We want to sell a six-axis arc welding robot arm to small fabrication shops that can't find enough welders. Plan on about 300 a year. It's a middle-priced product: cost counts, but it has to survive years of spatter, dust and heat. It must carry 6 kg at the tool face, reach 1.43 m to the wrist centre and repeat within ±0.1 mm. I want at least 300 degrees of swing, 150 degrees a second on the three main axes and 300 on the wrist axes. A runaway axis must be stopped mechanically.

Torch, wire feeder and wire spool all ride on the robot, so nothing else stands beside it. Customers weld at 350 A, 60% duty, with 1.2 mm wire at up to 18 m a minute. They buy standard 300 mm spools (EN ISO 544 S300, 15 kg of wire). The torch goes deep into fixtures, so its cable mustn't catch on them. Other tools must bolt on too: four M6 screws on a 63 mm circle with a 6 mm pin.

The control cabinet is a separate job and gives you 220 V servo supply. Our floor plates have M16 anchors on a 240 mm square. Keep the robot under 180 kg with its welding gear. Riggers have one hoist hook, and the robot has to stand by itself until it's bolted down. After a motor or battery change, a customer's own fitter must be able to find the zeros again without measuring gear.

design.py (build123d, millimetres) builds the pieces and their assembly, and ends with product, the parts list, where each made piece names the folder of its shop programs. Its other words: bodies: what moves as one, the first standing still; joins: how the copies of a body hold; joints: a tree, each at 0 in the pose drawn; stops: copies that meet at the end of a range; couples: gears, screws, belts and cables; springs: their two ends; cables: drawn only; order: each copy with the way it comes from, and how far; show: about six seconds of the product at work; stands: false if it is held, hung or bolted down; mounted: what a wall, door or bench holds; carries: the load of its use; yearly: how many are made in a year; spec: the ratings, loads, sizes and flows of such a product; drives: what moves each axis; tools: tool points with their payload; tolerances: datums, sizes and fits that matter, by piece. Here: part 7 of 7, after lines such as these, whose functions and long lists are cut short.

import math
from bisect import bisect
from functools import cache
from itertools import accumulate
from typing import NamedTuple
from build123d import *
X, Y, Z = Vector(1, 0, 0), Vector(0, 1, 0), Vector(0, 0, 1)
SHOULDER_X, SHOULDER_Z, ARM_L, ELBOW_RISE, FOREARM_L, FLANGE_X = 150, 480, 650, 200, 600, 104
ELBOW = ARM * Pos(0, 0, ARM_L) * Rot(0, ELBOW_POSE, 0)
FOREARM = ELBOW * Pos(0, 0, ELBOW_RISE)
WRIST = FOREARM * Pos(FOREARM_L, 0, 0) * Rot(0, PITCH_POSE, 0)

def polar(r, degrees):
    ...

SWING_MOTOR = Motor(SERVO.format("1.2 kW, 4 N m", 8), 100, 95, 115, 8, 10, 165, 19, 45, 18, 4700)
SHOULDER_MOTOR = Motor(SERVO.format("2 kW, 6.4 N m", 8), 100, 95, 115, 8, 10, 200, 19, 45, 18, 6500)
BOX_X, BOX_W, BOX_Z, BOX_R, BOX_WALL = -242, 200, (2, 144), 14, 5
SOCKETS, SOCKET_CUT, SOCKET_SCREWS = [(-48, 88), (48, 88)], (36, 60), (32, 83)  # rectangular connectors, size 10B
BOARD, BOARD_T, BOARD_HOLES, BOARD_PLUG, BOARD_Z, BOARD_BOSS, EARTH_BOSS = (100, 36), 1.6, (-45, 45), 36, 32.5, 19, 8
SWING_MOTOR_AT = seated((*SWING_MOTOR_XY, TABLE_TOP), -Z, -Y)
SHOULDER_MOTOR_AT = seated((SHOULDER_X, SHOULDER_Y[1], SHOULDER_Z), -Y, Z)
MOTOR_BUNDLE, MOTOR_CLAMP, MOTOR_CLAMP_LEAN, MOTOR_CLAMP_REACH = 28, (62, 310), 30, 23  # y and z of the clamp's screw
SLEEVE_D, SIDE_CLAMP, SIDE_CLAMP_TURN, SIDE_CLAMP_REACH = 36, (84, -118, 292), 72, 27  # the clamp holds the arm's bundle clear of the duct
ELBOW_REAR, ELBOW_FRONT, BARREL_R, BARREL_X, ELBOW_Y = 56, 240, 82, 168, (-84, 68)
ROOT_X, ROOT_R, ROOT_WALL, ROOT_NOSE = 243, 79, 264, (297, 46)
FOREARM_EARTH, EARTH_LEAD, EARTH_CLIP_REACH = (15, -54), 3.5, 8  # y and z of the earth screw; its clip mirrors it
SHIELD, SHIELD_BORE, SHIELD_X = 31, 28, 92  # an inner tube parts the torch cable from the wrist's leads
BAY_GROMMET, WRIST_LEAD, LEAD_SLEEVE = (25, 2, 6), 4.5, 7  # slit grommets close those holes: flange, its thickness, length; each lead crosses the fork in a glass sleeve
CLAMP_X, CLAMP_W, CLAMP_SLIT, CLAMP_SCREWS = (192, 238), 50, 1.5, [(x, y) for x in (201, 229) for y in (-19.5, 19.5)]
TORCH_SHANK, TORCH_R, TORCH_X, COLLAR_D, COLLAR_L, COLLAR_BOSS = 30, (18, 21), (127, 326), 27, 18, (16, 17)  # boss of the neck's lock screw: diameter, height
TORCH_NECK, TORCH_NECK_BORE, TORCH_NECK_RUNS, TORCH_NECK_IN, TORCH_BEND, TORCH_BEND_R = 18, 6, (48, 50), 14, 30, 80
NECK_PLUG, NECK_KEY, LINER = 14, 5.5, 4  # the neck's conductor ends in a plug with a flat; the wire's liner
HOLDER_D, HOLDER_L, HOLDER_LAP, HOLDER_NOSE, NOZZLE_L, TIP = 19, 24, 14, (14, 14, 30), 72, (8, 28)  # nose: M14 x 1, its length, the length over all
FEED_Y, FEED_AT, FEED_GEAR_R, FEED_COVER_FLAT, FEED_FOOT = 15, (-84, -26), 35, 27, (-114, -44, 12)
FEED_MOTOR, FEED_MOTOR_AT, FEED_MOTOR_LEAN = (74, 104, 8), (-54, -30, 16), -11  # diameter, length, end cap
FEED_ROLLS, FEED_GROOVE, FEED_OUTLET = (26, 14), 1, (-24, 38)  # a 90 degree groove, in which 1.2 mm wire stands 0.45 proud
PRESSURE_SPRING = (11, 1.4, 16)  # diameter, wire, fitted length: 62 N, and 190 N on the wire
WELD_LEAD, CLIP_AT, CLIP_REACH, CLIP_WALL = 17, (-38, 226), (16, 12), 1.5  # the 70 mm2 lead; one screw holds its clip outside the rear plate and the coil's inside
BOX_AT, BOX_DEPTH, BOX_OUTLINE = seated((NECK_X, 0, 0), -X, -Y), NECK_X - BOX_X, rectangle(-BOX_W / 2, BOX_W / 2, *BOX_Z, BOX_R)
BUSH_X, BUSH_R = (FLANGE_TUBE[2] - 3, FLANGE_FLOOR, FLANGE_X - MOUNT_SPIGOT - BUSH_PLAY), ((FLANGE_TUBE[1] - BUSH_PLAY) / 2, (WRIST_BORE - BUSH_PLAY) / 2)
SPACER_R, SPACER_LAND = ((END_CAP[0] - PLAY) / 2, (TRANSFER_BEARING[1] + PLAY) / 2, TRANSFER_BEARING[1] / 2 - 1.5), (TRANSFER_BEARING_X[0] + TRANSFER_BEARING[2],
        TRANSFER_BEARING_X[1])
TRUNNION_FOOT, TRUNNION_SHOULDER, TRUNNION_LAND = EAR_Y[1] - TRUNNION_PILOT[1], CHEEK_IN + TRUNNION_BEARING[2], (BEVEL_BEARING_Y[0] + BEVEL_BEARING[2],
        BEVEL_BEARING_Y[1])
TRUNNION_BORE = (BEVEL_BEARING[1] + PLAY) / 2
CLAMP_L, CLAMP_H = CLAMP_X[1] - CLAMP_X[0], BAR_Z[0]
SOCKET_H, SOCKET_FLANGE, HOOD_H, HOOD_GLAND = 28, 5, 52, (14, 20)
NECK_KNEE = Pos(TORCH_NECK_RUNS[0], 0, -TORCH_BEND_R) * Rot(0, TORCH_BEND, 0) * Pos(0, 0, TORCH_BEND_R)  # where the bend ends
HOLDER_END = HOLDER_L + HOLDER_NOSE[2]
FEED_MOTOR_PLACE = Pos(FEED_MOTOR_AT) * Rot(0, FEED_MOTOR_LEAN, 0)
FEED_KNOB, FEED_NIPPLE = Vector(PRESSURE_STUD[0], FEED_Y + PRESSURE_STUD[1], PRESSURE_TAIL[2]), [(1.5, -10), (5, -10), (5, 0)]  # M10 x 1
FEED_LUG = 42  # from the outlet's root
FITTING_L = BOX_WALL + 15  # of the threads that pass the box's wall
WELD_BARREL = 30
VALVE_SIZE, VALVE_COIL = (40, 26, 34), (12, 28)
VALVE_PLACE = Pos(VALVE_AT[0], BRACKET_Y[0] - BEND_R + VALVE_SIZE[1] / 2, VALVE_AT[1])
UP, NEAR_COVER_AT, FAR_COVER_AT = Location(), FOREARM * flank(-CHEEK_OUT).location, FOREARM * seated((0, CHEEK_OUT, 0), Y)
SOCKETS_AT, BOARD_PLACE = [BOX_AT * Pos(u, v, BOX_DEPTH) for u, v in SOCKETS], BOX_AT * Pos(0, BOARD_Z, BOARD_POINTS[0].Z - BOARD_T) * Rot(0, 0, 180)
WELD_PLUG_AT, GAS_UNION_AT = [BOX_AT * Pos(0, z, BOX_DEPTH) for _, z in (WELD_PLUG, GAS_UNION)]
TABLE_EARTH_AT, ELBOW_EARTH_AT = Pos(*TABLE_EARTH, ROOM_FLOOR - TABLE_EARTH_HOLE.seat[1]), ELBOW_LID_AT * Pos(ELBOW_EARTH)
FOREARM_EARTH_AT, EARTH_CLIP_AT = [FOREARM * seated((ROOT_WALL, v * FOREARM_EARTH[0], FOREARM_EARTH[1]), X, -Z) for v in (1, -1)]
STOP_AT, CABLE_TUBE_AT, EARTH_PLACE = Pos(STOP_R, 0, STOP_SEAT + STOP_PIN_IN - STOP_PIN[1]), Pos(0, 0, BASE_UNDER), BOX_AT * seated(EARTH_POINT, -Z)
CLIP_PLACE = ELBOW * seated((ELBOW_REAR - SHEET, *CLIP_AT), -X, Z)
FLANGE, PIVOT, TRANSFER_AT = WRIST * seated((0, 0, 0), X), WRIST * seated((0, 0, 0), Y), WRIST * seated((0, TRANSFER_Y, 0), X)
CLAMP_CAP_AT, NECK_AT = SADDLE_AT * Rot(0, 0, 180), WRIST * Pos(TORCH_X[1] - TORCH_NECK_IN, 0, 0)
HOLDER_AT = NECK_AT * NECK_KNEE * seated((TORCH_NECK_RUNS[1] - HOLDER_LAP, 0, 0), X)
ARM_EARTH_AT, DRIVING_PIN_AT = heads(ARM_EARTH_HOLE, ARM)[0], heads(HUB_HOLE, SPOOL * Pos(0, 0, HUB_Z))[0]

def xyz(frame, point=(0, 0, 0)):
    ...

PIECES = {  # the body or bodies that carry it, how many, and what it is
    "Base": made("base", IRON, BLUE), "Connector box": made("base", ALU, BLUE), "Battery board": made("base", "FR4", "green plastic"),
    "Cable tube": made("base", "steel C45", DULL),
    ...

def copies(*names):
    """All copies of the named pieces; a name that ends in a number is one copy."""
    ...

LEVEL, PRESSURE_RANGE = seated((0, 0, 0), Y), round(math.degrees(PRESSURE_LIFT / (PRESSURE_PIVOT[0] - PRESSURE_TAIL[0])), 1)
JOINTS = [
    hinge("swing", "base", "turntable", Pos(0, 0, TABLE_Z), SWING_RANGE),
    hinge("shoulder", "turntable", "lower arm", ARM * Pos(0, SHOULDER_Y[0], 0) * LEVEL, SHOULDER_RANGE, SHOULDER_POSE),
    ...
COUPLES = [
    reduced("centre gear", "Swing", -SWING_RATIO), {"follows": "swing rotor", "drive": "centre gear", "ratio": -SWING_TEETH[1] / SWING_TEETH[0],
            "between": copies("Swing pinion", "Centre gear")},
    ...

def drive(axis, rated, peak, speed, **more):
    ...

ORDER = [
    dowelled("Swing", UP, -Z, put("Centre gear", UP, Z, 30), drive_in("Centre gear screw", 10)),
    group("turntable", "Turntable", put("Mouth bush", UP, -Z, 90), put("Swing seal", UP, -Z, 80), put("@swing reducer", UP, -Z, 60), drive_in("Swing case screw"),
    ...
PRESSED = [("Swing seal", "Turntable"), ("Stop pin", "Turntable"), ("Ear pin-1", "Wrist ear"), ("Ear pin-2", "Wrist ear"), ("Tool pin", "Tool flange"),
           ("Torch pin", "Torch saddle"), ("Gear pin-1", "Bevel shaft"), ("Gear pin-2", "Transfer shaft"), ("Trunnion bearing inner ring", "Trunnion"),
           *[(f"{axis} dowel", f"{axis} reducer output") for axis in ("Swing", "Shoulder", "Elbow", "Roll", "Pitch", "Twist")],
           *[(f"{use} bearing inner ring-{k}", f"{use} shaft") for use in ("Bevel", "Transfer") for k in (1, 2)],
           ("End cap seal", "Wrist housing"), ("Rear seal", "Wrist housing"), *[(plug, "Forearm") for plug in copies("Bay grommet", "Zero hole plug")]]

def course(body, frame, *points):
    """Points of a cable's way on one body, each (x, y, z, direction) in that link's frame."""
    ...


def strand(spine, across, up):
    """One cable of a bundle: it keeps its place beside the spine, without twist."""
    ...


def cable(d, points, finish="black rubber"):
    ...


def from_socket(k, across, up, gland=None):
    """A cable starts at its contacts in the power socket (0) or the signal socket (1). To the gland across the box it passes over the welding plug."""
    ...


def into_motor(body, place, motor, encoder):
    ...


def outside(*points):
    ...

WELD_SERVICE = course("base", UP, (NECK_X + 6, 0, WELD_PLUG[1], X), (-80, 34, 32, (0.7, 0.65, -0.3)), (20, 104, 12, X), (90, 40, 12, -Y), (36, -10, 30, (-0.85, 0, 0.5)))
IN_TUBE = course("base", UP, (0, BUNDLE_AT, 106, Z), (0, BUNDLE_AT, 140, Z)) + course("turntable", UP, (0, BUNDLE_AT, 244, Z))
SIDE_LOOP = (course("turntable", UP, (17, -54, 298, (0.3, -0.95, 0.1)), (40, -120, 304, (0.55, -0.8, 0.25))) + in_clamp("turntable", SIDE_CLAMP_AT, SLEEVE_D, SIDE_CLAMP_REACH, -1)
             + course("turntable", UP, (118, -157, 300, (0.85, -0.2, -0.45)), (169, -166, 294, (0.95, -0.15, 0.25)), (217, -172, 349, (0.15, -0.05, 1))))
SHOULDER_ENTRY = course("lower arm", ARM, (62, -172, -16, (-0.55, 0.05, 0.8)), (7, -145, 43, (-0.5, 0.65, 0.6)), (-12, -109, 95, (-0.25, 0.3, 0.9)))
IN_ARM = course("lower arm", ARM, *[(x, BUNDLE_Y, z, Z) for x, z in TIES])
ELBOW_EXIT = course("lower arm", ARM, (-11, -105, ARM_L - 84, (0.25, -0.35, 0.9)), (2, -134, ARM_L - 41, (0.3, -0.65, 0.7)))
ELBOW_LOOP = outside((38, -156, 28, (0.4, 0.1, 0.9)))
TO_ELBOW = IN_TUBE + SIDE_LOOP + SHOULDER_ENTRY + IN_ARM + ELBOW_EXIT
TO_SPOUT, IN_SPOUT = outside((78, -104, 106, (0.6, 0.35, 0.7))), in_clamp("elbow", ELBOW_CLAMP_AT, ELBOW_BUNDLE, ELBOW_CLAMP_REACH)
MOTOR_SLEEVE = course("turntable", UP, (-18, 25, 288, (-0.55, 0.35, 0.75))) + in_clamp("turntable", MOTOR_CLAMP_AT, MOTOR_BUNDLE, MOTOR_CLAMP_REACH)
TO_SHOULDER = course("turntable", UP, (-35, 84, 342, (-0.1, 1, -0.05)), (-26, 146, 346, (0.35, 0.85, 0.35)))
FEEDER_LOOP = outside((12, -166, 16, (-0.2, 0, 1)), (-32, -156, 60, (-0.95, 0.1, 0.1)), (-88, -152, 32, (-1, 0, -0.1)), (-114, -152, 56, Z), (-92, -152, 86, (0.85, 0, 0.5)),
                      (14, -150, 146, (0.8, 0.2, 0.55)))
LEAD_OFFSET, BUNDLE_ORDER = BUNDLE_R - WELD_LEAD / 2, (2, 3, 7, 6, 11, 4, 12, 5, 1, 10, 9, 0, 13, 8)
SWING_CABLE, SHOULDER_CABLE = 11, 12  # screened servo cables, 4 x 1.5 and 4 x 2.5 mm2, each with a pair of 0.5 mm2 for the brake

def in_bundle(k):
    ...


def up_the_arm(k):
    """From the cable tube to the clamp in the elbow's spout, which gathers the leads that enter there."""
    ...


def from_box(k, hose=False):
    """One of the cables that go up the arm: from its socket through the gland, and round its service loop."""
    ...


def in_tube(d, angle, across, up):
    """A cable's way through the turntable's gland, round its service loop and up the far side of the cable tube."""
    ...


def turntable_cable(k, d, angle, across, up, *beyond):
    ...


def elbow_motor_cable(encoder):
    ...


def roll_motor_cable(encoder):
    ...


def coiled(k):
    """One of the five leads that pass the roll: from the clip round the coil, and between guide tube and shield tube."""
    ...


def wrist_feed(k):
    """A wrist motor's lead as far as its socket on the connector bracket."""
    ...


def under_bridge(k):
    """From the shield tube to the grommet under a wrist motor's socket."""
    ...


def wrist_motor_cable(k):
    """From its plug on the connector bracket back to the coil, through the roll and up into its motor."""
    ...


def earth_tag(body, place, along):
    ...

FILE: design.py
def feeder_cable(k, z, *points, hose=False):
    """Round the loose loop, which hangs clear of the arm, and in at the height z just behind the housing, where the arm never comes."""
    crossing = outside((ELBOW_REAR - 8, -112, z, Y), (ELBOW_REAR - 8, -80, z, Y))
    return from_box(k, hose) + strand(TO_ELBOW, *in_bundle(k)) + strand(FEEDER_LOOP, *polar(4.3, 90 * k)) + crossing + outside(*points)


def to_valve(k, z, y):
    """Back between the bracket and the arm, and up to the valve."""
    return (k, z, (28, y, z - 28, (-0.6, 0, -0.8)), (-30, y, 104, (-0.8, 0, -0.6)), (-104, y, 22 + y / 4, (-0.75, 0, -0.65)), (-150, y, y / 3, (-1, 0, 0.2)),
            (-184, y, 60, (-0.25, 0, 1)))


EARTH_WIRE, SLEEVE = "#9bb02a plastic", "#2b2724 plastic"
FROM_TABLE_EARTH = earth_tag("turntable", TABLE_EARTH_AT, X - Y + Z * 0.4) + course("turntable", UP, (-34, -16, 266, (1, -0.3, 0.1)))

# Rails, from the cabinet through the two connectors, and from the power source through the welding plug:
#   servo outputs, 220 V three-phase, cut by the two-channel stop circuit, each from its own driver, in its motor's power cable. Peak and rated current, core, contacts:
#     shoulder 34 A, 11 A, 2.5 mm2 (cable 3) and swing 21 A, 7 A, 1.5 mm2 (cable 1), on the power socket's six 40 A contacts;
#     elbow 14 A, 4.5 A, 0.75 mm2 (cable 5) and roll 8 A, 2.7 A, 0.34 mm2 (cable 7), on its 16 A contacts;
#     pitch 3 A, 1 A and twist 4 A, 1.3 A, 0.25 mm2 (cables 9 and 11, and beyond the plugs in the elbow 27 and 29), on its 10 A contacts
#   brakes, 24 V 3.2 A in all, one output for each, through the signal socket and two cores of the same power cables
#   encoders, 5 V 1 A, screened serial line to each driver (cables 2, 4, 6, 8, 10 with 28, 12 with 30); their 3.6 V backup comes from the battery board (cable 13)
#   welding current, 350 A at 60% duty on 70 mm2 (24 W a metre), from the welding plug to the torch connector (cable 14) and on through the torch cable (cable 20);
#     it returns through the work. The lead slides through its own grommet
#   wire feed, 24 V 4 A from the power source's feed driver, with its encoder (cable 15); gas valve, 24 V 0.3 A (cable 16); gas hose to the valve and on to the torch connector (17, 18)
#   collision sensor, 24 V, an input of the stop circuit (cable 19, the torch cable and cable 21)
#   protective earth: a core of each power cable, on the power socket's frame; cable 22 to the earth screw in the connector box,
#     and cables 23 to 26 on to those of turntable, elbow, forearm and lower arm
CABLES = [
    cable(SWING_CABLE, turntable_cable(0, SWING_CABLE, 112, 0, -6.5) + course("turntable", SWING_MOTOR_AT, (*(SWING_MOTOR.terminal(0) + (11, -5, 0)), -X))),
    cable(5, turntable_cable(1, 5, 142, -8, -0.5) + course("turntable", SWING_MOTOR_AT, (*(SWING_MOTOR.terminal(1) + (9, -5, 0)), -X))),
    cable(SHOULDER_CABLE, turntable_cable(0, SHOULDER_CABLE, 68, 0, 5.5, (16, 168, 416, (0.45, -0.1, 0.9))) + into_motor("turntable", SHOULDER_MOTOR_AT, SHOULDER_MOTOR, 0)),
    cable(5, turntable_cable(1, 5, 38, 8, -0.5, (18, 184, 410, (0.45, 0.2, 0.9))) + into_motor("turntable", SHOULDER_MOTOR_AT, SHOULDER_MOTOR, 1)),
    *[cable(6 - encoder, elbow_motor_cable(encoder)) for encoder in (0, 1)],
    *[cable(5, roll_motor_cable(encoder)) for encoder in (0, 1)],
    *[cable(WRIST_LEAD, wrist_feed(k)) for k in range(4)],
    cable(3, course("base", BOARD_PLACE, (BOARD_PLUG, 0, BOARD_T + 8, Y * -1))
          + course("base", UP, (BOX_X + 32, 0, 92, -Y), (BOX_X + 12, -SOCKETS[1][0], SOCKETS[1][1], -X))),
    cable(WELD_LEAD, course("base", WELD_PLUG_AT, (0, 0, -FITTING_L - WELD_BARREL, -Z))
          + WELD_SERVICE + strand(TO_ELBOW, 0, LEAD_OFFSET)
          + outside((4, -172, 18, (-0.1, -0.15, 1)), (8, -176, 90, (0.2, 0, 1)), (32, -150, 180, (0.2, 0.7, 0.7)), (ELBOW_REAR - 13, -86, CLIP_AT[1] - CLIP_REACH[0], Y))
          + course("elbow", CLIP_PLACE, (-CLIP_REACH[0], 0, WELD_LEAD / 2 + CLIP_WALL, Y))
          + outside((FEED_OUTLET[0] + FEED_LUG + 10, FEED_Y - 18, ELBOW_RISE + 4, (-0.6, 0.8, -0.15)))),
    cable(6, feeder_cable(8, 186, (22, -56, 196, (-0.8, 0.3, 0.5))) + course("elbow", FOREARM * FEED_MOTOR_PLACE, (FEED_MOTOR[0] / 2, 0, 36, -X))),
    cable(4, feeder_cable(*to_valve(9, 170, -55), (-200, -50, 146, (0, 0.3, 0.9))) + course("elbow", ELBOW * VALVE_PLACE, (-VALVE_COIL[0], 0, VALVE_SIZE[2] / 2 + 16, X))),
    cable(6, feeder_cable(*to_valve(10, 163, -61), (-220, -54, 110, (-0.2, 0.5, 0.85)), hose=True) + course("elbow", ELBOW * VALVE_PLACE, (-VALVE_SIZE[0] / 2 - 15, 0, 0, X))),
    cable(6, course("elbow", ELBOW * VALVE_PLACE, (VALVE_SIZE[0] / 2 + 15, 0, 0, X))
          + outside((-104, -48, 128, (0.75, -0.65, 0)), (-60, -62, 134, (1, 0, 0.25)), (-6, -34, 184, (0.2, 0.8, 0.55)), (FEED_OUTLET[0] + 20, FEED_Y - 11, ELBOW_RISE, Y))),
    cable(4, feeder_cable(11, 177, (34, -52, 166, (-0.3, 0.9, -0.2)), (24, -8, 166, (0.1, 0.8, 0.5)), (FEED_OUTLET[1] - 5, FEED_Y, ELBOW_RISE - 10, Z))),
    cable(20, course("elbow", FOREARM, (FEED_OUTLET[1], FEED_Y, 0, X), (SHIELD_X + 6, 0, 0, X))
          + course("forearm", FOREARM, (ROOT_WALL + 8, 0, 0, X), (350, 0, -13, X), (500, 0, 4, X)) + course("wrist", WRIST, (BUSH_X[0], 0, 0, X))
          + course("flange", WRIST, (TORCH_X[0], 0, 0, X))),
    cable(3, course("flange", WRIST, (CLAMP_X[0] - 22, 0, -TORCH_R[0], (0.6, 0, -1)), (CLAMP_X[0] + 4, 0, -CLAMP_H - 9, X), (CLAMP_X[1], 0, -CLAMP_H - 9, X),
                    (TORCH_X[1] - 62, 0, -23, (1, 0, 0.4)))),
    cable(4, from_socket(0, -12, 22) + earth_tag("base", EARTH_PLACE, -Z), EARTH_WIRE),
    cable(4, earth_tag("base", EARTH_PLACE, Z) + in_tube(4, 160, 9, 6) + course("turntable", UP, (-44, 6, 266, -X)) + earth_tag("turntable", TABLE_EARTH_AT, -X), EARTH_WIRE),
    cable(EARTH_LEAD, FROM_TABLE_EARTH + up_the_arm(12)[len(IN_TUBE):-1] + outside((116, -104, 138, (0.3, -0.1, 1)), (104, -100, 152, (-1, 0.2, -0.2)))
          + earth_tag("elbow", ELBOW_EARTH_AT, Y * 0.6 - Z - X * 0.5), EARTH_WIRE),
    cable(EARTH_LEAD, earth_tag("elbow", ELBOW_EARTH_AT, X + Y * 0.6 + Z * 0.2) + outside((118, -78, 164, (0.1, 0.8, 0.55))) + coiled(4)
          + course("forearm", FOREARM, (290, -26, -16, (0, -0.5, -0.85)), (278, -36, -36, (-0.6, 0, -0.8)))
          + course("forearm", EARTH_CLIP_AT, (-EARTH_CLIP_REACH, 0, EARTH_LEAD / 2 + CLIP_WALL, Y)) + earth_tag("forearm", FOREARM_EARTH_AT, X * 0.5 + Y), EARTH_WIRE),
    cable(EARTH_LEAD, FROM_TABLE_EARTH + strand(TO_ELBOW, *in_bundle(13))[len(IN_TUBE):-len(ELBOW_EXIT)] + earth_tag("lower arm", ARM_EARTH_AT, Y), EARTH_WIRE),
    *[cable(WRIST_LEAD, wrist_motor_cable(k)) for k in range(4)],
    # the wire's liner, from the torch cable to the contact tip
    cable(LINER, course("flange", WRIST, (TORCH_X[0], 0, 0, X)) + course("flange", NECK_AT, (TORCH_NECK_RUNS[0], 0, 0, X))
          + course("flange", NECK_AT * NECK_KNEE, (0, 0, 0, X)) + course("flange", HOLDER_AT, (0, 0, HOLDER_END - 6, Z)), "steel"),
    # the sleeves round the bundles, which run from clamp to ties, clear of the duct and the arm's throats; the wrist leads' glass sleeves; the plugs' tails
    cable(SLEEVE_D, SIDE_LOOP + SHOULDER_ENTRY + IN_ARM[:2], SLEEVE), cable(SLEEVE_D, IN_ARM[2:] + ELBOW_EXIT + ELBOW_LOOP + TO_SPOUT, SLEEVE),
    cable(MOTOR_BUNDLE, MOTOR_SLEEVE + TO_SHOULDER, SLEEVE), *[cable(LEAD_SLEEVE, under_bridge(k), SLEEVE) for k in range(4)],
    *[cable(d, course("base", BOX_AT * Pos(*SOCKETS[k], BOX_DEPTH + SOCKET_H + HOOD_H + HOOD_GLAND[1]), (0, 0, 0, Z),
                      (50 + 20 * k, d / 2 - SOCKETS[k][1], 150 - 40 * k, (0.6, 0, 0.8)))) for k, d in enumerate((22, 12))]]

product = {
    "name": "Six-axis arc welding robot",
    "yearly": 300,
    "pieces": {name: entry if "bought" in entry else {"folder": name.lower().replace(" ", "_"), **entry} for name, (_, _, entry) in PIECES.items()},
    "bodies": {body: [copy for name, (on, count, _) in PIECES.items() for copy,
                      carrier in zip(copies(name), [on] * count if isinstance(on, str) else on) if carrier == body]
                      for body in ["base", *(joint["moves"] for joint in JOINTS)]},
    "joins": [*[[*copies(*pair), "press"] for pair in PRESSED], [*copies("Spool post", "Post foot"), "weld"],
              *[[tie, "Lower arm-1", "tie"] for tie in copies("Harness tie")],
              *[[*copies(plug, socket), "snap"] for plug, socket in zip(copies("Plug"), copies("Socket"))]],  # each hood is held by its socket's two locking levers
    "joints": JOINTS,
    "couples": COUPLES,
    "springs": [{"copy": "Pressure spring-1", "from": ["pressure arm", xyz(FOREARM, FEED_KNOB)], "to": ["elbow", xyz(FOREARM, FEED_KNOB + Z * PRESSURE_SPRING[2])]}],
    "stops": [{"joint": "pressure arm", "at": 0, "between": copies("Pressure roll", "Feed roll")},
              {"joint": "pressure arm", "at": PRESSURE_RANGE, "between": copies("Pressure arm", "Pressure knob")}],
    # Rated torque is the motor's N m x ratio x efficiency, and no more than the reducer's: swing 4 x 121 x 0.8, shoulder 6.4 x 121 x 0.8,
    # elbow 2.4 x 126 x 0.8, roll (1.27 x 2 - 0.9 of drag) x 50 x 0.75, pitch 0.32 x 82 x 0.7, twist 0.48 x 59 x 0.5.
    # The feed roll's 740 degrees a second give 20 m of wire a minute.
    "drives": [drive("Swing", 385, 1100, 175), drive("Shoulder", 600, 1500, 175), drive("Elbow", 240, 610, 185), drive("Roll", 60, 110, 330), drive("Pitch", 18, 43, 360),
               drive("Twist", 12, 24, 600, **{"with": "pitch"}),
               {"joint": "feed", "by": copies("Feeder frame", "Feed roll"), "rated": 2.5, "peak": 5, "speed": 740}],
    "tools": [{"on": "Tool flange-1", "at": xyz(FLANGE, (0, 0, FLANGE_X)), "payload_kg": 6}],
    # The lands between the small bearings' outer rings match the spacer rings between the inner ones, within the bearings' end play
    "tolerances": {name: {"features": [{"at": [r, 0, z], "place": 0.02} for z in land]}
                   for name, r, land in (("Trunnion", TRUNNION_BORE - 1, TRUNNION_LAND), ("Bearing spacer", SPACER_R[1] - 1, SPACER_LAND))},
    "cables": CABLES,
    "order": ORDER,
    "show": [{"move": {"swing": -35, "shoulder": 8, "elbow": -6, "roll": 35, "pitch": 12, "twist": -60}, "seconds": 1},
             {"move": {"swing": -25, "shoulder": 30, "elbow": -14, "roll": 25, "pitch": 8, "twist": -40}, "seconds": 1},
             {"move": {"swing": 25, "shoulder": 30, "elbow": -14, "roll": -25, "pitch": 8, "twist": 40, "feed": 1440, "spool": 200}, "seconds": 2, "steady": True},
             {"move": {"swing": 145, "shoulder": -30, "elbow": -20, "roll": -90, "pitch": 40, "twist": 200}, "seconds": 1.5},
             {"move": {"swing": 0, "shoulder": 0, "elbow": 0, "roll": 0, "pitch": 0, "twist": 0}, "seconds": 1.5}],
    "carries": [{"on": ["Spool hub-1"], "newtons": 160}],  # a full spool; it, its wire and the conduit from the outlet to the feeder are fitted on site
    "stands": False,
    "mounted": ["Base-1"],
    "spec": {"grams": 155000,
             "volts": 220, "flows": [{"of": "argon", "bar": 0.5, "in": xyz(FLANGE, (0, 0, TORCH_X[0] + 5)), "out": xyz(HOLDER_AT, (5.5, 0, HOLDER_L + NOZZLE_L - 8)),
                                      "bore": 1.5}]}}
